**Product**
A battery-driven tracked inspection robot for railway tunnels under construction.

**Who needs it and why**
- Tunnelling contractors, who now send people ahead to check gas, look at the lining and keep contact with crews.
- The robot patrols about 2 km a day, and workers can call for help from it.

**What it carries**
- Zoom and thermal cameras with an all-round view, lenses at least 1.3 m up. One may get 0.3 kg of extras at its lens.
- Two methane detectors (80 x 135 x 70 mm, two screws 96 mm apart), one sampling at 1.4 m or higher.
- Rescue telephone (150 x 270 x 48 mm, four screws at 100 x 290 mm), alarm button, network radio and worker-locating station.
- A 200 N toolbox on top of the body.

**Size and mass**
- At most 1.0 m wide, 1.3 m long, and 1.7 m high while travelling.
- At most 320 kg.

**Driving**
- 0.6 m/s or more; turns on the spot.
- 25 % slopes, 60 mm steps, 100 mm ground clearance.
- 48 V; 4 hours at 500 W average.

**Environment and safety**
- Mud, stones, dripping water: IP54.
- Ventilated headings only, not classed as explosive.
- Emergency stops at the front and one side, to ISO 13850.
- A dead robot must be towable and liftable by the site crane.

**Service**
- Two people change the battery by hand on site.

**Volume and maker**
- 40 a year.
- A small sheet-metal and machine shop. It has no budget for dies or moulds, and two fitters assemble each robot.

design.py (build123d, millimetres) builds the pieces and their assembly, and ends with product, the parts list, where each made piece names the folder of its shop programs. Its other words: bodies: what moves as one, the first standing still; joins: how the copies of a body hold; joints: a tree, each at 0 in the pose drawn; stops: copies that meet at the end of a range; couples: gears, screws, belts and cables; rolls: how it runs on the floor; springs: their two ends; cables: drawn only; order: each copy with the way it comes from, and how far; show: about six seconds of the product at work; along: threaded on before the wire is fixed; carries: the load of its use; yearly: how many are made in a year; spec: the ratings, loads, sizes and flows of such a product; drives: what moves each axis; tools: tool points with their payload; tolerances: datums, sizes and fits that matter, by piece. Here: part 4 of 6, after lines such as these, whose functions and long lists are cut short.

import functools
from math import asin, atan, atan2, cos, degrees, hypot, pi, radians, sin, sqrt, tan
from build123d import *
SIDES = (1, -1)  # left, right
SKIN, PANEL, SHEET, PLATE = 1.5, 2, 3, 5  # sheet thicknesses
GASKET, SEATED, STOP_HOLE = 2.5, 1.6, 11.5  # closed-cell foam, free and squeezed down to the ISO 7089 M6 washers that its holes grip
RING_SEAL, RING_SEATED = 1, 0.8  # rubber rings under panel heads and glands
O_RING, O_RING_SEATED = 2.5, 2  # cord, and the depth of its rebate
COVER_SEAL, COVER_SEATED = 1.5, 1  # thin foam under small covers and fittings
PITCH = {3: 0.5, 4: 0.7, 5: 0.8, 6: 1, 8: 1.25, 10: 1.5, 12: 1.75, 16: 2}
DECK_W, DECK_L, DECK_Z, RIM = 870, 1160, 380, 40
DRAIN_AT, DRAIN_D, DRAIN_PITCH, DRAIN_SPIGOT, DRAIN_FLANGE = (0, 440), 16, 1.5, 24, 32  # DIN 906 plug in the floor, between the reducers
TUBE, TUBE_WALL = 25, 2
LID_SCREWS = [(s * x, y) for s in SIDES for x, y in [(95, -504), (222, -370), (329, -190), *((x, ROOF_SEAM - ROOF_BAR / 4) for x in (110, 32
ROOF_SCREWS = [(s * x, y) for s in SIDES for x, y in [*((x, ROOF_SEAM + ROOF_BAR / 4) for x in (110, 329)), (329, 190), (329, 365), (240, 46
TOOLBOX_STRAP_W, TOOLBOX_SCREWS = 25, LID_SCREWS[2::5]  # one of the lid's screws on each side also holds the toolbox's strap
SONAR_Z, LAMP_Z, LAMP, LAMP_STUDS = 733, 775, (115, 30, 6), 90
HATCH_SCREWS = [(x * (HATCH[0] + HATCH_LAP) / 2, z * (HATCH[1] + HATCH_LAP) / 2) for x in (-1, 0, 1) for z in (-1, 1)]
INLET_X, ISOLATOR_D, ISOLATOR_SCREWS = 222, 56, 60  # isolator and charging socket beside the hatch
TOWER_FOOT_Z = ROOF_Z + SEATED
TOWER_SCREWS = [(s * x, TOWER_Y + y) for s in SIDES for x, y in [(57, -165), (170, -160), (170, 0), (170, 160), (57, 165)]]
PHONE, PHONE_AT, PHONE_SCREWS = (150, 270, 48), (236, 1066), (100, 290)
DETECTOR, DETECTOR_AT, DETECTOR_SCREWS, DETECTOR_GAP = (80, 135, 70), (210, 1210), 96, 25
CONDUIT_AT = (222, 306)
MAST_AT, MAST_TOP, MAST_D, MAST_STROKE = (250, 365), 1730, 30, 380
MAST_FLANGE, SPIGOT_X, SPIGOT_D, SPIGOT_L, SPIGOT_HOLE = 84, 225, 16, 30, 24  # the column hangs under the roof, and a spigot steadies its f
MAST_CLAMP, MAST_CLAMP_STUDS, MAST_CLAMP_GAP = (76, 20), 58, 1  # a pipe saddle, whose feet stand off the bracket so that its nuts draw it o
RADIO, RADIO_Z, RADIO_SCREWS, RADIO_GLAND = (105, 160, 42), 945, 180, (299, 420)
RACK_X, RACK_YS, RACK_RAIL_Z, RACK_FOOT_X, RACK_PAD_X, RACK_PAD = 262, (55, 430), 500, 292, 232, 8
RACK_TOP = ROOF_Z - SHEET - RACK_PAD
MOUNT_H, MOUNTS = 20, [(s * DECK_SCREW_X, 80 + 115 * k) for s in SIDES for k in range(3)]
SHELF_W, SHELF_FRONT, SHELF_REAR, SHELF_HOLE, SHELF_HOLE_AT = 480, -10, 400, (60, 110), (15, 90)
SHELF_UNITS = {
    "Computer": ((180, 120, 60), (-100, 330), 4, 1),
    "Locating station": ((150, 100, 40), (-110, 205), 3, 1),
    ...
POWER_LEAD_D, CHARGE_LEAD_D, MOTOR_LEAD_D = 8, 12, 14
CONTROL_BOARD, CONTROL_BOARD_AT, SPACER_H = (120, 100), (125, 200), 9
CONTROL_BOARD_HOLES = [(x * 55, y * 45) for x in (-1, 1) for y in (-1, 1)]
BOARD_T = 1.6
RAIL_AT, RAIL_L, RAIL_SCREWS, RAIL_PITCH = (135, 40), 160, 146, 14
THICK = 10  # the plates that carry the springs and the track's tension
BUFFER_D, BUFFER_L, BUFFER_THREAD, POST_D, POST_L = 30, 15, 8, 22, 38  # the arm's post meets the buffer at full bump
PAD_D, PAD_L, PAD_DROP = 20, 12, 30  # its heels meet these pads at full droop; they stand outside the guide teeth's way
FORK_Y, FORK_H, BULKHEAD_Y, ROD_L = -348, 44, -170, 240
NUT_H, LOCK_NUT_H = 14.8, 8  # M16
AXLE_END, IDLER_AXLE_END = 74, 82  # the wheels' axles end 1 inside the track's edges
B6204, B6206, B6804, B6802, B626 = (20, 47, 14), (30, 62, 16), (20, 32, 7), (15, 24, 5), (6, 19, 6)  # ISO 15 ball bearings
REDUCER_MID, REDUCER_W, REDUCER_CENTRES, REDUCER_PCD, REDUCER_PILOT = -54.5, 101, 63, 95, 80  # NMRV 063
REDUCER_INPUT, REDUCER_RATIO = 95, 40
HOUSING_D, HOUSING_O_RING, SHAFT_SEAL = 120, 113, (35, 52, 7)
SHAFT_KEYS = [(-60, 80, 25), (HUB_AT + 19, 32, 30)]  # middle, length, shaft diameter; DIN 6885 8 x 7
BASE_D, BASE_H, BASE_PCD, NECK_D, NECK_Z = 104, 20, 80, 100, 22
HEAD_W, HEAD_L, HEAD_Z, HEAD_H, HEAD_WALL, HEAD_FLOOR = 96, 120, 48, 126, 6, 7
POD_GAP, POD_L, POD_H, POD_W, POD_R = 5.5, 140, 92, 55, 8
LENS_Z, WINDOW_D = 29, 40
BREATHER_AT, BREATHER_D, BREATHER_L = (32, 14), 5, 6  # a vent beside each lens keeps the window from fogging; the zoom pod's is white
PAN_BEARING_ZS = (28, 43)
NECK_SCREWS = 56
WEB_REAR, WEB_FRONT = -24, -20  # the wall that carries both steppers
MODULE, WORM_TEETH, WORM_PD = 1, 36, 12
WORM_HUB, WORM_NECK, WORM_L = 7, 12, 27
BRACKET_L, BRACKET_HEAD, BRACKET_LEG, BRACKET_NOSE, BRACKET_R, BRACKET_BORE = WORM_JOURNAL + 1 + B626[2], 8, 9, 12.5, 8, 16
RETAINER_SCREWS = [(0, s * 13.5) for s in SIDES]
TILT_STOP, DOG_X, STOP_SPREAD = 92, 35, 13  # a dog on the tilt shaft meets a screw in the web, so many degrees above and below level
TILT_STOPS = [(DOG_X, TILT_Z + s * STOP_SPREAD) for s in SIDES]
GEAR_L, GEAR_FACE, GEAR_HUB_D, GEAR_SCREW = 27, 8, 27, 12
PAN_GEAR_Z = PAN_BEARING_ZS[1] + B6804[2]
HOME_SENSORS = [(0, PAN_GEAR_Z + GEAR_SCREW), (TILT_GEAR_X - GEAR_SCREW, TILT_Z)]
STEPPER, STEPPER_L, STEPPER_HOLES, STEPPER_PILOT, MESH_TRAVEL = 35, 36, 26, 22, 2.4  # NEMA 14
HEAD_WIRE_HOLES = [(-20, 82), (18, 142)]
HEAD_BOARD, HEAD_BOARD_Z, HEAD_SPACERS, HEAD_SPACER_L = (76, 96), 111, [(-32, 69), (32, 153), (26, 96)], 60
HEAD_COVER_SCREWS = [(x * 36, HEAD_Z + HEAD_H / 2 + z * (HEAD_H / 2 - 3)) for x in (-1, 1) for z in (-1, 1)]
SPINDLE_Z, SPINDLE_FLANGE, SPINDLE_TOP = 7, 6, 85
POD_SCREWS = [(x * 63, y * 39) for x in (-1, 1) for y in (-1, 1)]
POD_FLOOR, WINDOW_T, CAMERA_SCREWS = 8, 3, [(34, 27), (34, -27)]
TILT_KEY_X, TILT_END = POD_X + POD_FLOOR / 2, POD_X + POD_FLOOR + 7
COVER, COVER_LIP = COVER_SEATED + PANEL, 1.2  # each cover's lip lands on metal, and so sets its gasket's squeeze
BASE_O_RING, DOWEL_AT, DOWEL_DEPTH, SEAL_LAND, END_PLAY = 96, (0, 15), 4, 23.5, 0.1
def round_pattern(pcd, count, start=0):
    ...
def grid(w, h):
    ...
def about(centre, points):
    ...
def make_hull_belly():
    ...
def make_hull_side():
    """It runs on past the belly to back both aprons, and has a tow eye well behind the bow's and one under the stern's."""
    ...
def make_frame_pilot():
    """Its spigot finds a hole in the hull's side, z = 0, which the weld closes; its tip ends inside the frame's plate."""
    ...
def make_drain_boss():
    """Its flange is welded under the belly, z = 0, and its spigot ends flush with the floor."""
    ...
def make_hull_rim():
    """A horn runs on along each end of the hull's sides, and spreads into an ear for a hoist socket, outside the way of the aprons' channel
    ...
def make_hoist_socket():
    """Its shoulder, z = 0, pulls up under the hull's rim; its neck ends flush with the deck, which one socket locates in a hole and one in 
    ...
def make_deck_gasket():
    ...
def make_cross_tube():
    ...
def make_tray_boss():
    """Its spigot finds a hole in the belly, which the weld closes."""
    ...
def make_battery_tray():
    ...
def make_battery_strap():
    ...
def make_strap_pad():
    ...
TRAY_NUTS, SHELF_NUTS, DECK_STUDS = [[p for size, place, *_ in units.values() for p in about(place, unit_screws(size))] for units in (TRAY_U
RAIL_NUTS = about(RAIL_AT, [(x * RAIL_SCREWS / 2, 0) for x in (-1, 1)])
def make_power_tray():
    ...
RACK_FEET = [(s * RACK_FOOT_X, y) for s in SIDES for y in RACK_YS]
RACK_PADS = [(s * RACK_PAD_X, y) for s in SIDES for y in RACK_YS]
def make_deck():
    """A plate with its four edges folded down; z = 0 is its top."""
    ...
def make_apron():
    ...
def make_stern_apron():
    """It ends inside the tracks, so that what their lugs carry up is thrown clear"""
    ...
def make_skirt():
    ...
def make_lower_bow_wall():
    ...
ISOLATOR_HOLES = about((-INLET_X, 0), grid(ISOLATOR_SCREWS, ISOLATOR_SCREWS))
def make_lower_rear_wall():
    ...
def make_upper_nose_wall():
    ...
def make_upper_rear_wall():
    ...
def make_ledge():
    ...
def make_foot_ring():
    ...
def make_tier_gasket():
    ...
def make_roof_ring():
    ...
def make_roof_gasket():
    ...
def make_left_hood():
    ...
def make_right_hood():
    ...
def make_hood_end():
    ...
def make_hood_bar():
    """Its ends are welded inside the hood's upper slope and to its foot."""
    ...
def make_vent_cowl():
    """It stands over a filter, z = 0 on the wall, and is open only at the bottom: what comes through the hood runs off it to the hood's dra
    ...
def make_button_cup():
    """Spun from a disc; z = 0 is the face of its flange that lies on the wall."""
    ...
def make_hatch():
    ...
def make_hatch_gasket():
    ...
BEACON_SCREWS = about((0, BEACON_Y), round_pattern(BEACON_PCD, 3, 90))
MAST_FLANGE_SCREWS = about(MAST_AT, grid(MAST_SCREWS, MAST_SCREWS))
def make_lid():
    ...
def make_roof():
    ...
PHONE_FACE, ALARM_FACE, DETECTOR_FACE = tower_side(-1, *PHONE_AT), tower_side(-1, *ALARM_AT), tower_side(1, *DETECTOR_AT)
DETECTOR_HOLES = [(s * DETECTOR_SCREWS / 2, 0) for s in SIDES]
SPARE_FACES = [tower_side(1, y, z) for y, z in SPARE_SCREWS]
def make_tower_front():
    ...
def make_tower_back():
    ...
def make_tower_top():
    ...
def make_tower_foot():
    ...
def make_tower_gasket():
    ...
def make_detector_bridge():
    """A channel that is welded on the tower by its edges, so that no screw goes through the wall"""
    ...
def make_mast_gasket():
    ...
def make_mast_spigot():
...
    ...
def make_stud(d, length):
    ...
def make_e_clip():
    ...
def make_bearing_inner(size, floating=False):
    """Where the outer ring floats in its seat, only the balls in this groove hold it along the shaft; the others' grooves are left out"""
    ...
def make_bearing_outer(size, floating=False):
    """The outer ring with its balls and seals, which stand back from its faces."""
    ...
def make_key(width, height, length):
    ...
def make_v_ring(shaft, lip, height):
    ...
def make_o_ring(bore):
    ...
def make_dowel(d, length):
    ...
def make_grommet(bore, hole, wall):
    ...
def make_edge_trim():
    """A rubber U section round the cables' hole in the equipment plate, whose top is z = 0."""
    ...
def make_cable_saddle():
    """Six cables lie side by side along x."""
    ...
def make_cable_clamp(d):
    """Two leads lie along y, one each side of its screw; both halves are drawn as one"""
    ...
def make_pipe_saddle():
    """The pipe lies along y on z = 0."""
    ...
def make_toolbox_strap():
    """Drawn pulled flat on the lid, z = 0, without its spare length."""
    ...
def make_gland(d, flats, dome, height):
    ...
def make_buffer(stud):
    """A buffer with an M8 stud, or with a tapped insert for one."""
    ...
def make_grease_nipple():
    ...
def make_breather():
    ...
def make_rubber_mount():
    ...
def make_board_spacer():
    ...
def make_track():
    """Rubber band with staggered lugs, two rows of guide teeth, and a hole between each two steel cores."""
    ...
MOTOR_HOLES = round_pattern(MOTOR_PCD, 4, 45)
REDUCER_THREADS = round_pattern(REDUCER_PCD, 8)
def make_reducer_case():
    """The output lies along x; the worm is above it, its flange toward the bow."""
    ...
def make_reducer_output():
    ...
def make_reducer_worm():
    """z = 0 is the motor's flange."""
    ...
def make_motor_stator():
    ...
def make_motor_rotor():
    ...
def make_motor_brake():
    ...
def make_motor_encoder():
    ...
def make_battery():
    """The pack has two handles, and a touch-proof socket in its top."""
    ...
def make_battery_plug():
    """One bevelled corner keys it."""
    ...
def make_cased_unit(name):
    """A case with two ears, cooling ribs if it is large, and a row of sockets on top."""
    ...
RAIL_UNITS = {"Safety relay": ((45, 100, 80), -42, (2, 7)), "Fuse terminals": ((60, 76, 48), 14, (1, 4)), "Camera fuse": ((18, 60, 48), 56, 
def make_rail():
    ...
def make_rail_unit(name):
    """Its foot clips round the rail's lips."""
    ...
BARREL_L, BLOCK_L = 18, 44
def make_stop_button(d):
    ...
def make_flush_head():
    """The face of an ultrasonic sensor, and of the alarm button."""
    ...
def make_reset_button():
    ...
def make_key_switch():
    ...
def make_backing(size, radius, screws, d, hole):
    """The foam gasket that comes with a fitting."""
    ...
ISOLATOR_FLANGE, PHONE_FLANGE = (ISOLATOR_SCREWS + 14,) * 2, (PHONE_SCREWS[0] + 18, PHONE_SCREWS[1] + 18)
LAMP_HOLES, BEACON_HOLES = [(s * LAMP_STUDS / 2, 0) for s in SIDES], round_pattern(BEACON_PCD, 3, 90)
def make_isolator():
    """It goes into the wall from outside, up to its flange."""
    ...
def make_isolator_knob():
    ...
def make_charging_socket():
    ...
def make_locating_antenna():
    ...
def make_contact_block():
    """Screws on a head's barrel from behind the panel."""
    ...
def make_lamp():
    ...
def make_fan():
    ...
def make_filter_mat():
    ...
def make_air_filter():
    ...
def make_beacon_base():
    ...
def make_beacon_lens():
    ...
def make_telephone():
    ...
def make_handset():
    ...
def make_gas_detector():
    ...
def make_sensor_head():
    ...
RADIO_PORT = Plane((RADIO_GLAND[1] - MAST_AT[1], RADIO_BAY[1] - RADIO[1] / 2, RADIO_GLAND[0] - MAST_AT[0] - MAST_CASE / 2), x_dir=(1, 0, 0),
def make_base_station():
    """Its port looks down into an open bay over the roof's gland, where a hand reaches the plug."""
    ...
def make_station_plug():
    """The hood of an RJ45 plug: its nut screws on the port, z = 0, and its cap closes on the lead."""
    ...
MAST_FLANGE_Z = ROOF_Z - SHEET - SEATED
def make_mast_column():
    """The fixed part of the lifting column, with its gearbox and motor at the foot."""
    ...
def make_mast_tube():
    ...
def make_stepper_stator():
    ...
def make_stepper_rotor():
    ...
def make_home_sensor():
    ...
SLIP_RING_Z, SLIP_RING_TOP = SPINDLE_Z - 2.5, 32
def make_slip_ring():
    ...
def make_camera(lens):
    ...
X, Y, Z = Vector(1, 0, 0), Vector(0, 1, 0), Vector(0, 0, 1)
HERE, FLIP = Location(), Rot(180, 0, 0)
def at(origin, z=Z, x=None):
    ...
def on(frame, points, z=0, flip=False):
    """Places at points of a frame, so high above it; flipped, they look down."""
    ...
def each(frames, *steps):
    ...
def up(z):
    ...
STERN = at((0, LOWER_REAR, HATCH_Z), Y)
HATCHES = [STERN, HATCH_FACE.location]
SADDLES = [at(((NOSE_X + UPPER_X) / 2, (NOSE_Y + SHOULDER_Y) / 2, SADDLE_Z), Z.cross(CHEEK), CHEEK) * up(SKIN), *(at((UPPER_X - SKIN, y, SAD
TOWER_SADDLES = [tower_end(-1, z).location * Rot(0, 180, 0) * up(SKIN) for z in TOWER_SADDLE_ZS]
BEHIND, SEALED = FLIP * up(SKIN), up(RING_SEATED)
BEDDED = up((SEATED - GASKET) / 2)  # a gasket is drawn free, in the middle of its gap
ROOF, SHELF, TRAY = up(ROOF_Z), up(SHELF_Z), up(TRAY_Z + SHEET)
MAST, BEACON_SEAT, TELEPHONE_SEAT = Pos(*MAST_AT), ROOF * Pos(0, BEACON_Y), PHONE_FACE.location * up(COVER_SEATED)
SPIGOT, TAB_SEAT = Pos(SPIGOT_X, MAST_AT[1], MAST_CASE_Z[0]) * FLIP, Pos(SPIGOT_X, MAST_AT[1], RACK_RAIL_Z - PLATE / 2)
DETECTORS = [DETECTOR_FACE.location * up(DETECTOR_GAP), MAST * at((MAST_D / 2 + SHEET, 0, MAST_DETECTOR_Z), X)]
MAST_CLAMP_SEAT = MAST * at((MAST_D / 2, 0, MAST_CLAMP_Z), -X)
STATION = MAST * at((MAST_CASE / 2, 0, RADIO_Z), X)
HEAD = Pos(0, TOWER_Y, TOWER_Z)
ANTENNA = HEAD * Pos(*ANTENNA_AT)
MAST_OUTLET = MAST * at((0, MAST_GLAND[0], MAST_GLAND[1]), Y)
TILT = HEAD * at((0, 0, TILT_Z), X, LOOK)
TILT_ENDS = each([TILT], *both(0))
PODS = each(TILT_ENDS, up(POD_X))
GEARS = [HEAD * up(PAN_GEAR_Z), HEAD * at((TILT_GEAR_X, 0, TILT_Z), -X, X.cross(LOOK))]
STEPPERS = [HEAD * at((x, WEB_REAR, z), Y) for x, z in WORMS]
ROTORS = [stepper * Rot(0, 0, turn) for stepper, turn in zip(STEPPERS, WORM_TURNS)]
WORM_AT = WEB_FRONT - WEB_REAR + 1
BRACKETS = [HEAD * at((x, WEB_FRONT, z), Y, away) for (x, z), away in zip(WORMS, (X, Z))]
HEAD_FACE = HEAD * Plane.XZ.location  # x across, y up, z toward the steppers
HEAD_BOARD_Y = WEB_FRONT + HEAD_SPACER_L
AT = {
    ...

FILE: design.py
    "Stern nut": on(STERN, HATCH_SCREWS + ISOLATOR_HOLES, -SKIN, True),
    "Wall saddle": SADDLES,
    "Hatch gasket": each(HATCHES, BEDDED),
    "Hatch washer": each(HATCHES, *on(HERE, HATCH_SCREWS)),
    "Hatch": each(HATCHES, up(SEATED)),
    "Hatch screw": each(HATCHES, *on(HERE, HATCH_SCREWS, SEATED + SHEET)),
    # Equipment plate and inner frame
    "Rubber mount": on(HERE, MOUNTS, DECK_Z),
    "Equipment plate": [SHELF * up(-SHEET)],
    "Edge trim": on(SHELF, [SHELF_HOLE_AT]),
    "Plate nut": on(SHELF, SHELF_NUTS + RAIL_NUTS, -SHEET, True),
    "Board standoff": on(SHELF, about(CONTROL_BOARD_AT, CONTROL_BOARD_HOLES), -SHEET),
    **{name: on(SHELF, [unit[1]]) for name, unit in SHELF_UNITS.items()},
    "Unit screw": on(SHELF, SHELF_NUTS, SHEET) + on(SHELF, RAIL_NUTS, 1),
    "Rail": on(SHELF, [RAIL_AT]),
    **{name: on(SHELF, about(RAIL_AT, [(unit[1], 0)])) for name, unit in RAIL_UNITS.items()},
    "Control board": on(SHELF, [CONTROL_BOARD_AT], SPACER_H),
    "Board screw": on(SHELF, about(CONTROL_BOARD_AT, CONTROL_BOARD_HOLES), SPACER_H + BOARD_T),
    "Mount screw": on(SHELF, MOUNTS),
    "Rack foot": [at((s * RACK_X, y, DECK_Z), Z, s * X) for s in SIDES for y in RACK_YS],
    "Rack post": [Pos(s * RACK_X, y, (POST_Z + RACK_TOP) / 2) for s in SIDES for y in RACK_YS],
    "Rack rail": [at((s * RACK_X, sum(RACK_YS) / 2, RACK_RAIL_Z), Y) for s in SIDES],
    "Rack beam": [at((0, y, RACK_TOP - TUBE / 2), X) for y in RACK_YS],
    "Rack pad": on(HERE, RACK_PADS, RACK_TOP),
    "Rack tab": [TAB_SEAT],
    "Foot grommet": [TAB_SEAT],
    "Rack screw": on(HERE, RACK_FEET, POST_Z),
    # Roof, tower and mast
    "Roof gasket": [ROOF * up(-SHEET - SEATED) * BEDDED],
    "Roof": [ROOF * up(-SHEET)],
    "Roof washer": on(ROOF, LID_SCREWS + ROOF_SCREWS, -SHEET - SEATED),
    "Roof nut": on(ROOF, TOWER_SCREWS, SEATED + SHEET),
    "Roof screw": on(ROOF, ROOF_SCREWS),
    "Lid": [ROOF * up(-SHEET)],
    "Lid screw": on(ROOF, [p for p in LID_SCREWS if p not in TOOLBOX_SCREWS]),
    "Toolbox strap": on(ROOF, [(0, TOOLBOX_SCREWS[0][1])]),
    "Toolbox strap screw": on(ROOF, TOOLBOX_SCREWS, PANEL),
    "Pad screw": on(ROOF, RACK_PADS),
    "Beacon gasket": [BEACON_SEAT],
    "Beacon base": [BEACON_SEAT * up(COVER_SEATED)],
    "Beacon lens": [BEACON_SEAT * up(COVER_SEATED)],
    "Beacon screw": on(ROOF, BEACON_SCREWS, -SHEET, True),
    "Gland seal": on(ROOF, [CONDUIT_AT, RADIO_GLAND]),
    "Gland": on(ROOF, [CONDUIT_AT, RADIO_GLAND], RING_SEATED),
    "Gland nut": on(ROOF, [CONDUIT_AT, RADIO_GLAND], -SHEET, True),
    "Tower gasket": [ROOF * BEDDED],
    "Tower washer": on(ROOF, TOWER_SCREWS),
    "Tower front": [HERE],
    "Tower back": [HERE],
    "Tower top": [HEAD * up(-SHEET)],
    "Tower foot": [up(TOWER_FOOT_Z)],
    "Tower screw": on(ROOF, TOWER_SCREWS, -SHEET, True),
    "Spare nut": [face.location * BEHIND for face in SPARE_FACES],
    "Spare screw": [face.location for face in SPARE_FACES],
    "Locating antenna": [ANTENNA * SEALED],
    "Tower nut": on(PHONE_FACE.location, grid(*PHONE_SCREWS), -SKIN, True),
    "Tower hatch nut": on(HATCHES[1], HATCH_SCREWS, -SKIN, True),
    "Tower saddle": TOWER_SADDLES,
    "Telephone gasket": [PHONE_FACE.location],
    "Telephone": [TELEPHONE_SEAT],
    "Handset": [TELEPHONE_SEAT * up(PHONE[2])],
    "Telephone screw": on(TELEPHONE_SEAT, grid(*PHONE_SCREWS), SHEET),
    "Alarm button": [ALARM_FACE.location * SEALED],
    "Gas detector": DETECTORS,
    "Sensor head": each(DETECTORS, at((0, -DETECTOR[1] / 2, DETECTOR[2] / 2), -Y)),
    "Detector bridge": [DETECTOR_FACE.location],
    "Detector nut": [nut for seat, sheet in zip(DETECTORS, (PANEL, SHEET)) for nut in on(seat, DETECTOR_HOLES, -sheet, True)],
    "Detector screw": each(DETECTORS, *on(HERE, DETECTOR_HOLES, SHEET)),
    "Mast gasket": [MAST * up(MAST_FLANGE_Z) * BEDDED],
    "Mast washer": on(HERE, MAST_FLANGE_SCREWS, MAST_FLANGE_Z),
    "Mast spigot": [SPIGOT],
    "Spigot screw": [SPIGOT * up(SPIGOT_L)],
    "Mast column": [MAST],
    "Mast tube": [MAST],
    "Mast screw": on(ROOF, MAST_FLANGE_SCREWS),
    "Mast bracket": [MAST * up(MAST_TOP)],
    "Mast gland seal": [MAST_OUTLET],
    "Mast gland": [MAST_OUTLET * SEALED],
    "Bracket screw": on(MAST, MAST_TOP_SCREWS, MAST_TOP + SHEET),
    "Saddle stud": on(MAST_CLAMP_SEAT, MAST_CLAMP_HOLES, -SHEET),
    "Pipe saddle": [MAST_CLAMP_SEAT],
    "Saddle nut": on(MAST_CLAMP_SEAT, MAST_CLAMP_HOLES, MAST_CLAMP_GAP + PANEL),
    "Base station": [STATION],
    "Station plug": [STATION * RADIO_PORT.location],
    "Station screw": on(STATION, [(0, s * RADIO_SCREWS / 2) for s in SIDES], SHEET),
    # Camera head
    "Pan base": [HEAD],
    "Base screw": on(HEAD, round_pattern(BASE_PCD, 4, 45), -SHEET, True),
    "Base O-ring": [HEAD * up(O_RING_SEATED / 2)],
    "Pan spindle": [HEAD],
    "Spindle dowel": on(HEAD, [DOWEL_AT], SPINDLE_Z + SPINDLE_FLANGE + DOWEL_DEPTH, True),
    "Slip ring": [HEAD],
    "Slip ring screw": on(HEAD, SLIP_RING_SCREWS, SLIP_RING_Z, True),
    "Pan seal": [HEAD * up(BASE_H)],
    "Pan neck": [HEAD],
    "Neck screw": on(HEAD, grid(NECK_SCREWS, NECK_SCREWS), NECK_Z + 6.5, True),
    "Pan bearing inner": [HEAD * up(z) for z in PAN_BEARING_ZS],
    "Pan spacer": [HEAD * up(PAN_BEARING_ZS[0] + B6804[2])],
    "Pan nut": [HEAD * up(PAN_GEAR_Z + GEAR_L)],
    "Head housing": [HEAD],
    "Worm wheel": GEARS,
    "Wheel set screw": each(GEARS, at((0, GEAR_HUB_D / 2, GEAR_SCREW), Y)),
    "Home magnet": each(GEARS, at((2 - GEAR_HUB_D / 2, 0, GEAR_SCREW), -X)),
    "Home sensor": on(HEAD_FACE, HOME_SENSORS, -WEB_REAR),
    "Grommet": on(HEAD_FACE, HEAD_WIRE_HOLES, -WEB_FRONT),
    "Stepper stator": STEPPERS,
    "Stepper rotor": ROTORS,
    "Worm": each(ROTORS, up(WORM_AT)),
    "Worm set screw": each(ROTORS, at((WORM_PD / 2, 0, WORM_AT + WORM_HUB / 2), X)),
    "Stepper screw": on(HEAD_FACE, STEPPER_SCREWS, STEPPER_L - 3 - WEB_REAR),
    "Worm bracket": BRACKETS,
    "Worm bearing inner": each(BRACKETS, up(BRACKET_L - B626[2])),
    "Bearing retainer": each(BRACKETS, up(BRACKET_L)),
    "Retainer screw": each(BRACKETS, *on(HERE, RETAINER_SCREWS, BRACKET_L + PANEL)),
    "Worm nut": each(BRACKETS, up(BRACKET_L)),
    "Tilt dog": [TILT * at((9.5, 0, DOG_X), X)],
    "Tilt stop": on(HEAD_FACE, TILT_STOPS, -WEB_REAR),
    "Board spacer": on(HEAD_FACE, HEAD_SPACERS, -WEB_FRONT, True),
    "Head board": on(HEAD_FACE, [(0, HEAD_BOARD_Z)], -HEAD_BOARD_Y - BOARD_T),
    "Head board screw": on(HEAD_FACE, HEAD_SPACERS, -HEAD_BOARD_Y - BOARD_T, True),
    "Head gasket": each([HEAD_FACE], up(HEAD_L / 2), Rot(0, 180, 0) * up(HEAD_L / 2)),
    "Head cover": each([HEAD_FACE], up(HEAD_L / 2), Rot(0, 180, 0) * up(HEAD_L / 2)),
    "Head cover screw": on(HEAD_FACE, HEAD_COVER_SCREWS, HEAD_L / 2 + COVER) + on(HEAD_FACE, HEAD_COVER_SCREWS, -HEAD_L / 2 - COVER, True),
    "Tilt shaft": [TILT],
    "Tilt bearing inner": each(TILT_ENDS, up(HEAD_W / 2 - B6802[2])),
    "Tilt spacer": each(PODS, FLIP),
    "Tilt seal": each(PODS, FLIP),
    "Tilt key": each(TILT_ENDS, at((5.7, 0, TILT_KEY_X), X, Z)),
    "Camera pod": PODS,
    "Tilt nut": each(PODS, up(POD_FLOOR)),
    "Window": each(PODS[:1], at((POD_L / 2 - WINDOW_T, 0, LENS_Z), X)),
    "Thermal window": each(PODS[1:], at((POD_L / 2 - WINDOW_T, 0, LENS_Z), X)),
    "White breather": each(PODS[:1], at((POD_L / 2, *BREATHER_AT), X)),
    "Black breather": each(PODS[1:], at((POD_L / 2, *BREATHER_AT), X)),
    "Zoom camera": PODS[:1],
    "Thermal camera": PODS[1:],
    "Camera screw": each(PODS, *on(HERE, CAMERA_SCREWS, POD_FLOOR + 2)),
    "Pod gasket": each(PODS, up(POD_W)),
    "Pod cover": each(PODS, up(POD_W)),
    "Pod screw": each(PODS, *on(HERE, POD_SCREWS, POD_W + COVER)),
}
AT |= {f"{name} bearing outer": AT[f"{name} bearing inner"] for name in ("Drive", "Wheel", "Pan", "Tilt", "Worm")}


def fitted(name, piece):
    return [place * piece for place in AT[name]]


if __name__ == "__main__":
    assembly = Compound(children=[
        *fitted("Hull belly", make_hull_belly()),  # Hull belly
        *fitted("Hull side", make_hull_side()),  # Hull side
        *fitted("Cross tube", make_cross_tube()),  # Cross tube
        *fitted("Tray boss", make_tray_boss()),  # Tray boss
        *fitted("Drain boss", make_drain_boss()),  # Drain boss
        *fitted("Drain plug", make_set_screw(DRAIN_D, 10)),  # Drain plug
        *fitted("Frame pilot", make_frame_pilot()),  # Frame pilot
        *fitted("Hull rim", make_hull_rim()),  # Hull rim
        *fitted("Hoist socket", make_hoist_socket()),  # Hoist socket
        *fitted("Hoist plug", make_set_screw(12, 12)),  # Hoist plug
        *fitted("Reducer case", make_reducer_case()),  # Reducer case
        *fitted("Reducer output", make_reducer_output()),  # Reducer output
        *fitted("Reducer worm", make_reducer_worm()),  # Reducer worm
        *fitted("Motor stator", make_motor_stator()),  # Motor stator
        *fitted("Motor rotor", make_motor_rotor()),  # Motor rotor
        *fitted("Motor brake", make_motor_brake()),  # Motor brake
        *fitted("Motor encoder", make_motor_encoder()),  # Motor encoder
        *fitted("Motor screw", make_cap_screw(6, 20)),  # Motor screw
        *fitted("Reducer screw", make_cap_screw(8, 16)),  # Reducer screw
        *fitted("Bearing housing", make_bearing_housing()),  # Bearing housing
        *fitted("Shaft seal", make_ring(*SHAFT_SEAL)),  # Shaft seal
        *fitted("Drive shaft", make_drive_shaft()),  # Drive shaft
        *fitted("Drive bearing inner", make_bearing_inner(B6206, floating=True)),  # Drive bearing inner
        *fitted("Drive bearing outer", make_bearing_outer(B6206, floating=True)),  # Drive bearing outer
        *fitted("Drive spacer", make_drive_spacer()),  # Drive spacer
        *fitted("Reducer key", make_key(8, 7, SHAFT_KEYS[0][1])),  # Reducer key
        *fitted("Hub key", make_key(8, 7, SHAFT_KEYS[1][1])),  # Hub key
        *fitted("Housing O-ring", make_o_ring(HOUSING_O_RING)),  # Housing O-ring
        *fitted("Housing washer", make_ring(8.7, 14, 1)),  # Housing washer
        *fitted("Housing screw", make_cap_screw(8, 30)),  # Housing screw
        *fitted("Sprocket hub", make_sprocket_hub()),  # Sprocket hub
        *fitted("Sprocket", make_sprocket()),  # Sprocket
        *fitted("Sprocket screw", make_cap_screw(8, 25)),  # Sprocket screw
        *fitted("End washer", make_end_washer()),  # End washer
        *fitted("End screw", make_cap_screw(10, 25)),  # End screw
        *fitted("Frame plate", make_frame_plate()),  # Frame plate
        *fitted("Frame web", make_frame_web()),  # Frame web
        *fitted("Spring web", make_spring_web()),  # Spring web
        *fitted("Bulkhead", make_bulkhead()),  # Bulkhead
        *fitted("Frame boss", make_frame_boss()),  # Frame boss
        *fitted("Frame washer", make_ring(10.5, 25, 2)),  # Frame washer
        *fitted("Frame bolt", make_hex_bolt(10, 25)),  # Frame bolt
        *fitted("Frame pin", make_frame_pin()),  # Frame pin
        *fitted("Grease nipple", make_grease_nipple()),  # Grease nipple
        *fitted("Pin keeper", make_pin_keeper()),  # Pin keeper
        *fitted("Keeper screw", make_cap_screw(6, 10)),  # Keeper screw
        *fitted("Rebound pad", make_ring(8, PAD_D, PAD_L)),  # Rebound pad
        *fitted("Rebound screw", make_button_screw(8, 16)),  # Rebound screw
        *fitted("Pin clip", make_e_clip()),  # Pin clip
        *fitted("Stud buffer", make_buffer(stud=True)),  # Stud buffer
        *fitted("Tapped buffer", make_buffer(stud=False)),  # Tapped buffer
        *fitted("Arm spring", make_arm_spring()),  # Arm spring
        *fitted("End spring", make_end_spring()),  # End spring
        *fitted("Arm cheek", make_arm_cheek()),  # Arm cheek
        *fitted("Arm web", make_arm_web()),  # Arm web
        *fitted("Arm tube", make_arm_tube()),  # Arm tube
        *fitted("Spring spigot", make_spring_spigot()),  # Spring spigot
        *fitted("Pivot bush", make_pivot_bush()),  # Pivot bush
        *fitted("Pivot seal", make_o_ring(26)),  # Pivot seal
        *fitted("Black wheel", make_road_wheel()),  # Black wheel
        *fitted("Red wheel", make_road_wheel()),  # Red wheel
        *fitted("Wheel axle", make_wheel_axle()),  # Wheel axle
        *fitted("Idler axle", make_idler_axle()),  # Idler axle
        *fitted("Wheel bearing inner", make_bearing_inner(B6204)),  # Wheel bearing inner
        *fitted("Wheel bearing outer", make_bearing_outer(B6204)),  # Wheel bearing outer
        *fitted("Axle spacer", make_axle_spacer()),  # Axle spacer
        *fitted("Axle washer", make_ring(17, 30, 3)),  # Axle washer
        *fitted("Axle nut", make_axle_nut()),  # Axle nut
        *fitted("Idler nut", make_nut(16, NUT_H)),  # Idler nut
        *fitted("Slide bush", make_slide_bush()),  # Slide bush
        *fitted("Idler hub", make_idler_hub()),  # Idler hub
        *fitted("Idler disc", make_idler_disc()),  # Idler disc
        *fitted("Idler screw", make_cap_screw(8, 25)),  # Idler screw
        *fitted("Fork cheek", make_fork_cheek()),  # Fork cheek
        *fitted("Fork web", make_fork_web()),  # Fork web
        *fitted("Tension rod", make_threaded_rod(16, ROD_L)),  # Tension rod
        *fitted("Rod lock nut", make_nut(16, LOCK_NUT_H)),  # Rod lock nut
        *fitted("Tension nut", make_nut(16, NUT_H)),  # Tension nut
        *fitted("Recoil seat", make_recoil_seat()),  # Recoil seat
        *fitted("Recoil spring", make_recoil_spring()),  # Recoil spring
        *fitted("Top roller", make_top_roller()),  # Top roller
        *fitted("Track", make_track()),  # Track
        *fitted("Battery tray", make_battery_tray()),  # Battery tray
        *fitted("Battery", make_battery()),  # Battery
        *fitted("Battery plug", make_battery_plug()),  # Battery plug
        *fitted("Strap pad", make_strap_pad()),  # Strap pad
        *fitted("Battery strap", make_battery_strap()),  # Battery strap
        *fitted("Tray screw", make_cap_screw(6, 12)),  # Tray screw
        *fitted("Power tray", make_power_tray()),  # Power tray
        *fitted("Tray nut", make_clinch_nut(4)),  # Tray nut
        *fitted("Power unit screw", make_cap_screw(4, 10)),  # Power unit screw
        *fitted("Motor controller", make_cased_unit("Motor controller")),  # Motor controller
        *fitted("Contactor", make_cased_unit("Contactor")),  # Contactor
        *fitted("Main fuse", make_cased_unit("Main fuse")),  # Main fuse
        *fitted("Charge fuse", make_cased_unit("Charge fuse")),  # Charge fuse
        *fitted("Charge relay", make_cased_unit("Charge relay")),  # Charge relay
        *fitted("Pre-charge fuse", make_cased_unit("Pre-charge fuse")),  # Pre-charge fuse
        *fitted("Pre-charge relay", make_cased_unit("Pre-charge relay")),  # Pre-charge relay
        *fitted("Supply fuse", make_cased_unit("Supply fuse")),  # Supply fuse
        *fitted("Deck gasket", make_deck_gasket()),  # Deck gasket
        *fitted("Deck washer", make_ring(6.4, 12, SEATED)),  # Deck washer
        *fitted("Deck", make_deck()),  # Deck
        *fitted("Deck nut", make_clinch_nut(6)),  # Deck nut
        *fitted("Deck stud", make_stud(4, 12)),  # Deck stud
        *fitted("Clamp stud", make_stud(4, 30)),  # Clamp stud
        *fitted("Power clamp", make_cable_clamp(POWER_LEAD_D)),  # Power clamp
        *fitted("Charge clamp", make_cable_clamp(CHARGE_LEAD_D)),  # Charge clamp
        *fitted("Clamp screw", make_cap_screw(4, 25)),  # Clamp screw
        *fitted("Stud nut", make_nut(4, 3.2)),  # Stud nut
        *fitted("Apron", make_apron()),  # Apron
        *fitted("Stern apron", make_stern_apron()),  # Stern apron
        *fitted("Skirt", make_skirt()),  # Skirt
        *fitted("Skirt nut", make_clinch_nut(5)),  # Skirt nut
        *fitted("Skirt screw", make_button_screw(5, 8)),  # Skirt screw
        *fitted("Deck screw", make_button_screw(6, 12)),  # Deck screw
        *fitted("Tier gasket", make_tier_gasket()),  # Tier gasket
        *fitted("Tier washer", make_ring(6.4, 12, SEATED)),  # Tier washer
        *fitted("Foot ring", make_foot_ring()),  # Foot ring
        *fitted("Foot ring nut", make_clinch_nut(6)),  # Foot ring nut
        *fitted("Tier screw", make_button_screw(6, 12)),  # Tier screw
        *fitted("Lower bow wall", make_lower_bow_wall()),  # Lower bow wall
        *fitted("Lower rear wall", make_lower_rear_wall()),  # Lower rear wall
        *fitted("Ledge", make_ledge()),  # Ledge
        *fitted("Upper nose wall", make_upper_nose_wall()),  # Upper nose wall
        *fitted("Upper rear wall", make_upper_rear_wall()),  # Upper rear wall
        *fitted("Roof ring", make_roof_ring()),  # Roof ring
        *fitted("Roof ring nut", make_clinch_nut(5)),  # Roof ring nut
        *fitted("Left hood", make_left_hood()),  # Left hood
        *fitted("Right hood", make_right_hood()),  # Right hood
        *fitted("Hood end", make_hood_end()),  # Hood end

        *fitted("Hood bar", make_hood_bar()),  # Hood bar
        *fitted("Hood nut", make_clinch_nut(5)),  # Hood nut
        *fitted("Hood screw", make_button_screw(5, 10)),  # Hood screw
        *fitted("Vent nut", make_clinch_nut(4)),  # Vent nut
        *fitted("Air filter", make_air_filter()),  # Air filter
        *fitted("Filter mat", make_filter_mat()),  # Filter mat
        *fitted("Fan", make_fan()),  # Fan
        *fitted("Fan screw", make_cap_screw(4, 30)),  # Fan screw
        *fitted("Filter screw", make_cap_screw(4, 10)),  # Filter screw
        *fitted("Vent cowl", make_vent_cowl()),  # Vent cowl
        *fitted("Cowl screw", make_cap_screw(4, 10)),  # Cowl screw
        *fitted("Cup stud", make_stud(4, 10)),  # Cup stud
        *fitted("Button cup", make_button_cup()),  # Button cup
        *fitted("Cup nut", make_nut(4, 3.2)),  # Cup nut
        *fitted("Panel seal", make_ring(22, 27, RING_SEAL)),  # Panel seal
        *fitted("Bow stop button", make_stop_button(60)),  # Bow stop button
        *fitted("Side stop button", make_stop_button(40)),  # Side stop button
        *fitted("Reset button", make_reset_button()),  # Reset button
        *fitted("Key switch", make_key_switch()),  # Key switch
        *fitted("Contact block", make_contact_block()),  # Contact block
        *fitted("Isolator", make_isolator()),  # Isolator
        *fitted("Isolator knob", make_isolator_knob()),  # Isolator knob
        *fitted("Isolator gasket", make_backing(ISOLATOR_FLANGE, 7, grid(ISOLATOR_SCREWS, ISOLATOR_SCREWS), 5, ISOLATOR_D + 1)),  # Isolator gasket
        *fitted("Isolator screw", make_button_screw(5, 10)),  # Isolator screw
        *fitted("Charging socket", make_charging_socket()),  # Charging socket
        *fitted("Ultrasonic sensor", make_flush_head()),  # Ultrasonic sensor
        *fitted("Panel nut", make_slotted_nut(22, 30, 5)),  # Panel nut
        *fitted("Lamp", make_lamp()),  # Lamp
        *fitted("Lamp gasket", make_backing(LAMP[:2], 9, LAMP_HOLES, 4, 9)),  # Lamp gasket
        *fitted("Lamp nut", make_nut(4, 3.2)),  # Lamp nut
        *fitted("Stern nut", make_clinch_nut(5)),  # Stern nut
        *fitted("Wall saddle", make_cable_saddle()),  # Wall saddle
        *fitted("Hatch gasket", make_hatch_gasket()),  # Hatch gasket
        *fitted("Hatch washer", make_ring(6.4, 12, SEATED)),  # Hatch washer
        *fitted("Hatch", make_hatch()),  # Hatch
        *fitted("Hatch screw", make_button_screw(5, 10)),  # Hatch screw
        *fitted("Rubber mount", make_rubber_mount()),  # Rubber mount
        *fitted("Equipment plate", make_equipment_plate()),  # Equipment plate
        *fitted("Edge trim", make_edge_trim()),  # Edge trim
        *fitted("Plate nut", make_clinch_nut(4)),  # Plate nut
        *fitted("Board standoff", make_ring(3, 4.2, SHEET + SPACER_H)),  # Board standoff
        *fitted("Computer", make_cased_unit("Computer")),  # Computer
        *fitted("Locating station", make_cased_unit("Locating station")),  # Locating station
        *fitted("Converter 24 V", make_cased_unit("Converter 24 V")),  # Converter 24 V
        *fitted("Converter 12 V", make_cased_unit("Converter 12 V")),  # Converter 12 V
        *fitted("Ethernet switch", make_cased_unit("Ethernet switch")),  # Ethernet switch
        *fitted("Inertial unit", make_cased_unit("Inertial unit")),  # Inertial unit
        *fitted("Unit screw", make_cap_screw(4, 10)),  # Unit screw
        *fitted("Rail", make_rail()),  # Rail
        *fitted("Safety relay", make_rail_unit("Safety relay")),  # Safety relay
        *fitted("Fuse terminals", make_rail_unit("Fuse terminals")),  # Fuse terminals
        *fitted("Camera fuse", make_rail_unit("Camera fuse")),  # Camera fuse
        *fitted("Control board", make_control_board()),  # Control board
        *fitted("Board screw", make_cap_screw(3, 8)),  # Board screw
        *fitted("Mount screw", make_cap_screw(6, 10)),  # Mount screw
        *fitted("Rack foot", make_rack_foot()),  # Rack foot
        *fitted("Rack post", make_rack_post()),  # Rack post
        *fitted("Rack rail", make_rack_rail()),  # Rack rail
        *fitted("Rack beam", make_rack_beam()),  # Rack beam
        *fitted("Rack pad", make_rack_pad()),  # Rack pad
        *fitted("Rack tab", make_rack_tab()),  # Rack tab
        *fitted("Foot grommet", make_grommet(SPIGOT_D, SPIGOT_HOLE, PLATE)),  # Foot grommet
        *fitted("Rack screw", make_cap_screw(6, 12)),  # Rack screw
        *fitted("Roof gasket", make_roof_gasket()),  # Roof gasket
        *fitted("Roof washer", make_ring(6.4, 12, SEATED)),  # Roof washer
        *fitted("Roof", make_roof()),  # Roof
        *fitted("Roof nut", make_clinch_nut(6)),  # Roof nut
        *fitted("Roof screw", make_button_screw(5, 10)),  # Roof screw
        *fitted("Lid", make_lid()),  # Lid
        *fitted("Lid screw", make_button_screw(5, 10)),  # Lid screw
        *fitted("Toolbox strap", make_toolbox_strap()),  # Toolbox strap
        *fitted("Toolbox strap screw", make_button_screw(5, 12)),  # Toolbox strap screw
        *fitted("Pad screw", make_button_screw(6, 10)),  # Pad screw
        *fitted("Beacon gasket", make_backing(90, 0, BEACON_HOLES, 4, 14)),  # Beacon gasket
        *fitted("Beacon base", make_beacon_base()),  # Beacon base
        *fitted("Beacon lens", make_beacon_lens()),  # Beacon lens
        *fitted("Beacon screw", make_cap_screw(4, 10)),  # Beacon screw
        *fitted("Gland seal", make_ring(16, 19, RING_SEAL)),  # Gland seal
        *fitted("Gland", make_gland(16, 19, 21.2, 25)),  # Gland
        *fitted("Gland nut", make_nut(16, 8)),  # Gland nut
        *fitted("Tower gasket", make_tower_gasket()),  # Tower gasket
        *fitted("Tower washer", make_ring(6.4, 12, SEATED)),  # Tower washer
        *fitted("Tower front", make_tower_front()),  # Tower front
        *fitted("Tower back", make_tower_back()),  # Tower back
        *fitted("Tower top", make_tower_top()),  # Tower top
        *fitted("Tower foot", make_tower_foot()),  # Tower foot
        *fitted("Tower screw", make_cap_screw(6, 12)),  # Tower screw
        *fitted("Tower nut", make_clinch_nut(5)),  # Tower nut
        *fitted("Spare nut", make_clinch_nut(4)),  # Spare nut
        *fitted("Spare screw", make_button_screw(4, 6)),  # Spare screw
        *fitted("Tower hatch nut", make_clinch_nut(5)),  # Tower hatch nut
        *fitted("Tower saddle", make_cable_saddle()),  # Tower saddle
        *fitted("Telephone gasket", make_backing(PHONE_FLANGE, 8, grid(*PHONE_SCREWS), 5, 16)),  # Telephone gasket
        *fitted("Telephone", make_telephone()),  # Telephone
        *fitted("Handset", make_handset()),  # Handset
        *fitted("Telephone screw", make_button_screw(5, 8)),  # Telephone screw
        *fitted("Alarm button", make_flush_head()),  # Alarm button
        *fitted("Locating antenna", make_locating_antenna()),  # Locating antenna
        *fitted("Gas detector", make_gas_detector()),  # Gas detector
        *fitted("Sensor head", make_sensor_head()),  # Sensor head
        *fitted("Detector bridge", make_detector_bridge()),  # Detector bridge
        *fitted("Detector nut", make_clinch_nut(5)),  # Detector nut
        *fitted("Detector screw", make_button_screw(5, 10)),  # Detector screw
        *fitted("Mast gasket", make_mast_gasket()),  # Mast gasket
        *fitted("Mast washer", make_ring(6.4, 12, SEATED)),  # Mast washer
        *fitted("Mast spigot", make_mast_spigot()),  # Mast spigot
        *fitted("Spigot screw", make_cap_screw(8, 40)),  # Spigot screw
        *fitted("Mast column", make_mast_column()),  # Mast column
        *fitted("Mast tube", make_mast_tube()),  # Mast tube
        *fitted("Mast screw", make_button_screw(5, 10)),  # Mast screw
        *fitted("Mast gland seal", make_ring(12, 15, RING_SEAL)),  # Mast gland seal
        *fitted("Mast gland", make_gland(12, 15, 16.7, 22)),  # Mast gland
        *fitted("Mast bracket", make_mast_bracket()),  # Mast bracket
        *fitted("Bracket screw", make_button_screw(4, 10)),  # Bracket screw
        *fitted("Saddle stud", make_stud(4, 12)),  # Saddle stud
        *fitted("Pipe saddle", make_pipe_saddle()),  # Pipe saddle
        *fitted("Saddle nut", make_nut(4, 3.2)),  # Saddle nut
        *fitted("Base station", make_base_station()),  # Base station
        *fitted("Station plug", make_station_plug()),  # Station plug
        *fitted("Station screw", make_button_screw(5, 10)),  # Station screw
        *fitted("Pan base", make_pan_base()),  # Pan base
        *fitted("Base O-ring", make_o_ring(BASE_O_RING)),  # Base O-ring
        *fitted("Base screw", make_cap_screw(6, 12)),  # Base screw
        *fitted("Pan spindle", make_pan_spindle()),  # Pan spindle
        *fitted("Spindle dowel", make_dowel(3, 8)),  # Spindle dowel
        *fitted("Slip ring", make_slip_ring()),  # Slip ring
        *fitted("Slip ring screw", make_button_screw(3, 8)),  # Slip ring screw
        *fitted("Pan seal", make_v_ring(SEAL_LAND, 32, PAN_BEARING_ZS[0] - BASE_H - 2.5)),  # Pan seal
        *fitted("Pan neck", make_pan_neck()),  # Pan neck
        *fitted("Neck screw", make_cap_screw(4, 25)),  # Neck screw
        *fitted("Pan bearing inner", make_bearing_inner(B6804)),  # Pan bearing inner
        *fitted("Pan bearing outer", make_bearing_outer(B6804)),  # Pan bearing outer
        *fitted("Pan spacer", make_pan_spacer()),  # Pan spacer
        *fitted("Pan nut", make_slotted_nut(20, 32, 6)),  # Pan nut
        *fitted("Head housing", make_head_housing()),  # Head housing
        *fitted("Worm wheel", make_worm_wheel()),  # Worm wheel
        *fitted("Wheel set screw", make_set_screw(4, 4)),  # Wheel set screw
        *fitted("Home magnet", make_ring(0, 4, 2)),  # Home magnet
        *fitted("Home sensor", make_home_sensor()),  # Home sensor
        *fitted("Grommet", make_grommet(9, 12, WEB_FRONT - WEB_REAR)),  # Grommet
        *fitted("Stepper stator", make_stepper_stator()),  # Stepper stator
        *fitted("Stepper rotor", make_stepper_rotor()),  # Stepper rotor
        *fitted("Worm", make_worm()),  # Worm
        *fitted("Worm set screw", make_set_screw(3, 4)),  # Worm set screw
        *fitted("Stepper screw", make_cap_screw(3, 45)),  # Stepper screw
        *fitted("Worm bracket", make_worm_bracket()),  # Worm bracket
        *fitted("Worm bearing inner", make_bearing_inner(B626)),  # Worm bearing inner
        *fitted("Worm bearing outer", make_bearing_outer(B626)),  # Worm bearing outer
        *fitted("Bearing retainer", make_bearing_retainer()),  # Bearing retainer
        *fitted("Retainer screw", make_button_screw(3, 8)),  # Retainer screw
        *fitted("Worm nut", make_nut(6, 3)),  # Worm nut
        *fitted("Tilt dog", make_cap_screw(4, 5)),  # Tilt dog
        *fitted("Tilt stop", make_cap_screw(4, 20)),  # Tilt stop
        *fitted("Board spacer", make_board_spacer()),  # Board spacer
        *fitted("Head board", make_head_board()),  # Head board
        *fitted("Head board screw", make_cap_screw(3, 8)),  # Head board screw
        *fitted("Head gasket", make_head_gasket()),  # Head gasket
        *fitted("Head cover", make_head_cover()),  # Head cover
        *fitted("Head cover screw", make_button_screw(3, 8)),  # Head cover screw
        *fitted("Tilt shaft", make_tilt_shaft()),  # Tilt shaft
        *fitted("Tilt bearing inner", make_bearing_inner(B6802)),  # Tilt bearing inner
        *fitted("Tilt bearing outer", make_bearing_outer(B6802)),  # Tilt bearing outer
        *fitted("Tilt spacer", make_tilt_spacer()),  # Tilt spacer
        *fitted("Tilt seal", make_v_ring(SEAL_LAND, 32, POD_GAP)),  # Tilt seal
        *fitted("Tilt key", make_key(3, 3, 7)),  # Tilt key
        *fitted("Camera pod", make_camera_pod()),  # Camera pod
        *fitted("Tilt nut", make_slotted_nut(15, 25, 5)),  # Tilt nut
        *fitted("Window", make_ring(0, WINDOW_D, WINDOW_T)),  # Window
        *fitted("Thermal window", make_ring(0, WINDOW_D, WINDOW_T)),  # Thermal window
        *fitted("White breather", make_breather()),  # White breather
        *fitted("Black breather", make_breather()),  # Black breather
        *fitted("Zoom camera", make_camera(32)),  # Zoom camera
        *fitted("Thermal camera", make_camera(26)),  # Thermal camera
        *fitted("Camera screw", make_cap_screw(3, 6)),  # Camera screw
        *fitted("Pod gasket", make_pod_gasket()),  # Pod gasket
        *fitted("Pod cover", make_pod_cover()),  # Pod cover
        *fitted("Pod screw", make_button_screw(3, 8)),  # Pod screw
    ])


# ---------------------------------------------------------------- The product

YELLOW, BLACK, WHITE, RED = "#ffd400 paint", "#1b1b1d paint", "#f2f2f2 paint", "#b81f26 paint"
S235, S355, DC01, FREE_CUTTING, STAINLESS = "mild steel S235", "structural steel S355", "steel DC01", "free-cutting steel 11SMnPb30", "stainless steel 303"
AL_SHEET, AL_BAR, BRONZE, ACETAL, FOAM = "aluminium 5052-H32", "aluminium 6061-T6", "phosphor bronze", "acetal (POM)", "foam"  # closed-cell EPDM
REDUCER = "worm reducer NMRV 063, 40:1, 25 mm hollow output"
SERVO = "servo motor 48 V 1 kW 3000 rpm, 80 frame, with spring-applied brake and 2500-line encoder"
STEPPER_MOTOR = "stepper motor NEMA 14 x 36, 1 A, 4.2 ohm, 0.2 N m, with through bolts"
COLUMN = "electric lifting column, linear actuator 24 V 30 W, 380 stroke, 200 N, self-locking, with linear potentiometer, end switches and inner spiral cable"
FILTER, MAIN_SWITCH = "filter guard 120 with mat and foamed-on seal, IP54", "battery isolator switch 48 V 150 A, IP66, with detents"
PACK = "LiFePO4 battery pack 48 V 60 Ah with BMS protection and thermistors, two handles and a latching touch-proof plug"
BASE_STATION = "outdoor network base station with antenna and sealed RJ45 plug, PoE 12 W"
BEACON, MARKER, TELEPHONE, GAS_DETECTOR = "LED beacon 24 V 5 W", "LED marker lamp 24 V 3 W", "weatherproof rescue telephone, PoE 5 W", "methane detector 24 V 2 W, RS-485"


def made(folder, material, finish, **more):
    return {"folder": folder, "material": material, "finish": finish, **more}


def unit(name, finish, grams, **more):
    return {"bought": name, "finish": finish, "grams": grams, **more}


def male(d, start, run, pitch=None):
    return {"male": True, "d": d, "pitch": pitch or PITCH[d], "from": list(start), "to": list(Vector(start) + run)}


def female(d, start, run, pitch=None):
    return male(d, start, run, pitch) | {"male": False}


BARREL, BLOCK = [male(22, (0, 0, 0), -Z * BARREL_L, 1.5)], [female(22, (0, 0, 0), Z * BARREL_L, 1.5)]

PIECES = {
    "Hull belly": made("hull_belly", S235, BLACK),
    "Hull side": made("hull_side", S355, BLACK),  # it carries the overhung sprocket
    "Cross tube": made("cross_tube", S235, BLACK),
    "Tray boss": made("tray_boss", S235, BLACK),
    "Drain boss": made("drain_boss", S235, BLACK),
    "Drain plug": unit("screw plug DIN 906 M16 x 1.5", "zinc steel", 12, threads=[male(DRAIN_D, (0, 0, 0), -Z * 10, DRAIN_PITCH)]),
    "Frame pilot": made("frame_pilot", S235, BLACK),
    "Hull rim": made("hull_rim", S235, BLACK),
    "Hoist socket": made("hoist_socket", S235, YELLOW),
    "Hoist plug": {"bought": "ISO4026 M12x12", "finish": YELLOW},
    "Reducer case": unit(REDUCER, "#3b6ea5 paint", 3700, threads=[*(female(8, (s * REDUCER_W / 2, y, z), -s * X * 17) for s in SIDES for y, z in REDUCER_THREADS), *(female(6, (x, -REDUCER_INPUT, REDUCER_CENTRES + z), Y * 12) for x, z in MOTOR_HOLES)]),
    "Reducer output": unit(REDUCER, "bronze", 1800),
    "Reducer worm": unit(REDUCER, "steel", 700),
    "Motor stator": unit(SERVO, BLACK, 2300),
    "Motor rotor": unit(SERVO, "steel", 900),
    "Motor brake": unit(SERVO, "aluminium", 750),
    "Motor encoder": unit(SERVO, "black plastic", 150),
    "Motor screw": {"bought": "ISO4762 M6x20"},
    "Reducer screw": {"bought": "ISO4762 M8x16"},
    "Bearing housing": made("bearing_housing", AL_BAR, "black anodised aluminium"),
    "Shaft seal": unit("double-lip shaft seal 35 x 52 x 7", "black rubber", 14, material="rubber NBR"),
    "Drive shaft": made("drive_shaft", "alloy steel 42CrMo4", "chrome"),
    "Drive bearing inner": unit("ball bearing 6206-2RS, 30 x 62 x 16", "steel", 60),
    "Drive bearing outer": unit("ball bearing 6206-2RS, 30 x 62 x 16", "steel", 140),
    "Drive spacer": made("drive_spacer", FREE_CUTTING, "steel"),
    "Reducer key": unit("parallel key DIN 6885 A 8 x 7 x 80", "steel", 34),
    "Hub key": unit("parallel key DIN 6885 A 8 x 7 x 32", "steel", 13),
    "Housing O-ring": {"bought": "ORING 113x2.5"},
    "Housing washer": unit("bonded seal washer M8, 8.7 x 14 x 1", "zinc steel", 0.7),
    "Housing screw": {"bought": "ISO4762 M8x30"},
    "Sprocket hub": made("sprocket_hub", "steel C45", BLACK),
    "Sprocket": made("sprocket", "wear steel 450 HB", BLACK),
    "Sprocket screw": {"bought": "ISO4762 M8x25"},
    "End washer": made("end_washer", S235, "zinc steel"),
    "End screw": {"bought": "ISO4762 M10x25"},
    "Frame plate": made("frame_plate", S235, BLACK),
    "Frame web": made("frame_web", S235, BLACK),
    "Spring web": made("spring_web", S235, BLACK),
    "Bulkhead": made("bulkhead", S235, BLACK),
    "Frame boss": made("frame_boss", S235, BLACK),
    "Frame washer": unit("bonded seal washer M10, 10.5 x 25 x 2", "zinc steel", 6),
    "Frame bolt": {"bought": "ISO4017 M10x25"},
    "Frame pin": made("frame_pin", "steel C45", "chrome"),
    "Grease nipple": unit("grease nipple DIN 71412 A M6", "zinc steel", 3, threads=[male(6, (0, 0, 0), -Z * 5.5)]),
    "Pin keeper": made("pin_keeper", S235, BLACK),
    "Keeper screw": {"bought": "ISO4762 M6x10"},
    "Rebound pad": unit("polyurethane stop 20 x 12, 95 Shore A, on an M8 steel core", "black rubber", 10, material="TPU", threads=[female(8, (0, 0, 0), Z * PAD_L)]),
    "Rebound screw": {"bought": "ISO7380 M8x16"},
    "Pin clip": {"bought": "DIN6799 12"},
    "Stud buffer": unit("polyurethane buffer 30 x 15, 95 Shore A, with M8 stud", "black rubber", 28, material="TPU", threads=[male(8, (0, 0, 0), -Z * (THICK + BUFFER_THREAD))]),
    "Tapped buffer": unit("polyurethane buffer 30 x 15, 95 Shore A, with M8 insert", "black rubber", 22, material="TPU", threads=[female(8, (0, 0, 0), Z * (BUFFER_THREAD + 1))]),
    "Arm spring": made("arm_spring", "spring steel", BLACK),
    "End spring": made("end_spring", "spring steel", BLACK),
    "Arm cheek": made("arm_cheek", S235, BLACK),
    "Arm web": made("arm_web", S235, BLACK),
    "Arm tube": made("arm_tube", S235, BLACK),
    "Spring spigot": made("spring_spigot", S235, BLACK),
    "Pivot bush": made("pivot_bush", BRONZE, "bronze"),
    "Pivot seal": {"bought": "ORING 26x2.5"},
    "Black wheel": made("road_wheel", AL_BAR, BLACK),
    "Red wheel": made("road_wheel", AL_BAR, RED),
    "Wheel axle": made("wheel_axle", "steel C45", "zinc steel", threads=[male(16, (0, 0, s * AXLE_END), -s * Z * 17) for s in SIDES]),
    "Idler axle": made("idler_axle", "steel C45", "zinc steel", threads=[male(16, (0, 0, s * IDLER_AXLE_END), -s * Z * 25) for s in SIDES]),
    "Wheel bearing inner": {"bought": "BEARING 6204"},
    "Wheel bearing outer": {"bought": "BEARING 6204"},
    "Axle spacer": made("axle_spacer", FREE_CUTTING, "zinc steel"),
    "Axle washer": {"bought": "ISO7089 M16"},
    "Axle nut": unit("thin lock nut ISO 10511 M16, with nylon insert", "zinc steel", 23, threads=[female(16, (0, 0, 0), Z * 12.4)]),
    "Idler nut": {"bought": "ISO4032 M16"},
    "Slide bush": made("slide_bush", BRONZE, "bronze"),
    "Idler hub": made("idler_hub", AL_BAR, "black anodised aluminium"),
    "Idler disc": made("idler_disc", S235, BLACK),
    "Idler screw": {"bought": "ISO4762 M8x25"},
    "Fork cheek": made("fork_cheek", S235, BLACK),
    "Fork web": made("fork_web", S235, BLACK),
    "Tension rod": {"bought": "ROD M16x240"},
    "Rod lock nut": {"bought": "ISO4035 M16"},
    "Tension nut": {"bought": "ISO4032 M16"},
    "Recoil seat": made("recoil_seat", FREE_CUTTING, "zinc steel"),
    "Recoil spring": made("recoil_spring", "spring steel", BLACK),
    "Top roller": made("top_roller", ACETAL, "black plastic"),
    "Track": unit("endless rubber track 150 x 60 x 41 with steel cores", "#2b2b2d rubber", 11720, material="rubber NR"),
    "Battery tray": made("battery_tray", AL_SHEET, "aluminium"),
    "Battery": unit(PACK, "#27497a paint", 30000),
    "Battery plug": unit(PACK, "#c8642a plastic", 120),
    "Strap pad": made("strap_pad", FOAM, "black rubber"),
    "Battery strap": made("battery_strap", DC01, "zinc steel"),
    "Tray screw": {"bought": "ISO4762 M6x12"},
    "Power tray": made("power_tray", AL_SHEET, "aluminium"),
    "Tray nut": {"bought": "CLINCH M4"},
    "Power unit screw": {"bought": "ISO4762 M4x10"},
    "Motor controller": unit("two-channel servo controller 48 V, 2 x 50 A peak, CAN, with brake outputs and two-channel safe torque off", "black anodised aluminium", 1500),
    "Contactor": unit("DC contactor 48 V 150 A with a mirror contact, coil 24 V", "black plastic", 400),
    "Main fuse": unit("fuse holder with 100 A 80 V fuse", "black plastic", 120),
    "Charge fuse": unit("fuse holder with 25 A 80 V fuse", "black plastic", 50),
    "Charge relay": unit("DC relay 80 V 40 A with a mirror contact, coil 12 V", "black plastic", 140),
    "Pre-charge fuse": unit("two-pole fuse holder with two 1 A 80 V time-lag fuses", "black plastic", 50),
    "Pre-charge relay": unit("pre-charge relay 48 V with 22 ohm resistor, link monitor and 1 s time-out, coil 24 V", "black plastic", 70),
    "Supply fuse": unit("fuse holder with 15 A 80 V fuse", "black plastic", 50),
    "Deck gasket": made("deck_gasket", FOAM, "black rubber"),
    "Deck washer": {"bought": "ISO7089 M6"},
    "Deck": made("deck", DC01, YELLOW),
    "Deck nut": {"bought": "CLINCH M6"},
    "Deck stud": {"bought": "STUD M4x12"},
    "Clamp stud": {"bought": "STUD M4x30"},
    "Power clamp": unit("twin cable clamp for 8 mm", "black plastic", 11),
    "Charge clamp": unit("twin cable clamp for 12 mm", "black plastic", 9),
    "Clamp screw": {"bought": "ISO4762 M4x25"},
    "Stud nut": {"bought": "ISO4032 M4"},
    "Apron": made("apron", DC01, YELLOW),
    "Stern apron": made("stern_apron", DC01, YELLOW),
    "Skirt": made("skirt", DC01, YELLOW),
    "Skirt nut": {"bought": "CLINCH M5"},
    "Skirt screw": {"bought": "ISO7380 M5x8", "finish": YELLOW},
    "Deck screw": {"bought": "ISO7380 M6x12"},
    "Tier gasket": made("tier_gasket", FOAM, "black rubber"),
    "Tier washer": {"bought": "ISO7089 M6"},
    "Foot ring": made("foot_ring", DC01, YELLOW),
    "Foot ring nut": {"bought": "CLINCH M6"},
    "Tier screw": {"bought": "ISO7380 M6x12"},
    "Lower bow wall": made("lower_bow_wall", DC01, YELLOW),
    "Lower rear wall": made("lower_rear_wall", DC01, YELLOW),
    "Ledge": made("ledge", DC01, YELLOW),
    "Upper nose wall": made("upper_nose_wall", DC01, YELLOW),
    "Upper rear wall": made("upper_rear_wall", DC01, YELLOW),
    "Roof ring": made("roof_ring", DC01, YELLOW),
    "Roof ring nut": {"bought": "CLINCH M5"},
    "Left hood": made("left_hood", DC01, YELLOW),
    "Right hood": made("right_hood", DC01, YELLOW),
    "Hood end": made("hood_end", DC01, YELLOW),
    "Hood bar": made("hood_bar", S235, YELLOW),
    "Hood nut": {"bought": "CLINCH M5"},
    "Hood screw": {"bought": "ISO7380 M5x10", "finish": YELLOW},
    "Vent nut": {"bought": "CLINCH M4"},
    "Air filter": unit(FILTER, "black plastic", 40),
    "Filter mat": unit(FILTER, "light grey rubber", 5, material="foam"),
    "Fan": unit("fan 120 x 25, 24 V 4 W", "black plastic", 170),
    "Fan screw": {"bought": "ISO4762 M4x30"},
    "Filter screw": {"bought": "ISO4762 M4x10"},
    "Vent cowl": made("vent_cowl", AL_SHEET, BLACK),
    "Cowl screw": {"bought": "ISO4762 M4x10"},
    "Cup stud": {"bought": "STUD M4x10", "finish": YELLOW},
    "Button cup": made("button_cup", DC01, YELLOW),
    "Cup nut": {"bought": "ISO4032 M4"},
    "Panel seal": unit("rubber sealing ring 22 x 27 x 1", "black rubber", 0.3, material="rubber EPDM"),
    "Bow stop button": unit("emergency stop mushroom head 60, latching", "#e0393e plastic", 60, threads=BARREL),
    "Side stop button": unit("emergency stop mushroom head 40, latching", "#e0393e plastic", 45, threads=BARREL),
    "Reset button": unit("reset push button head 22 mm, IP66", "#2a5ca8 plastic", 25, threads=BARREL),
    "Key switch": unit("key switch head 22 mm", "chrome", 60, threads=BARREL),
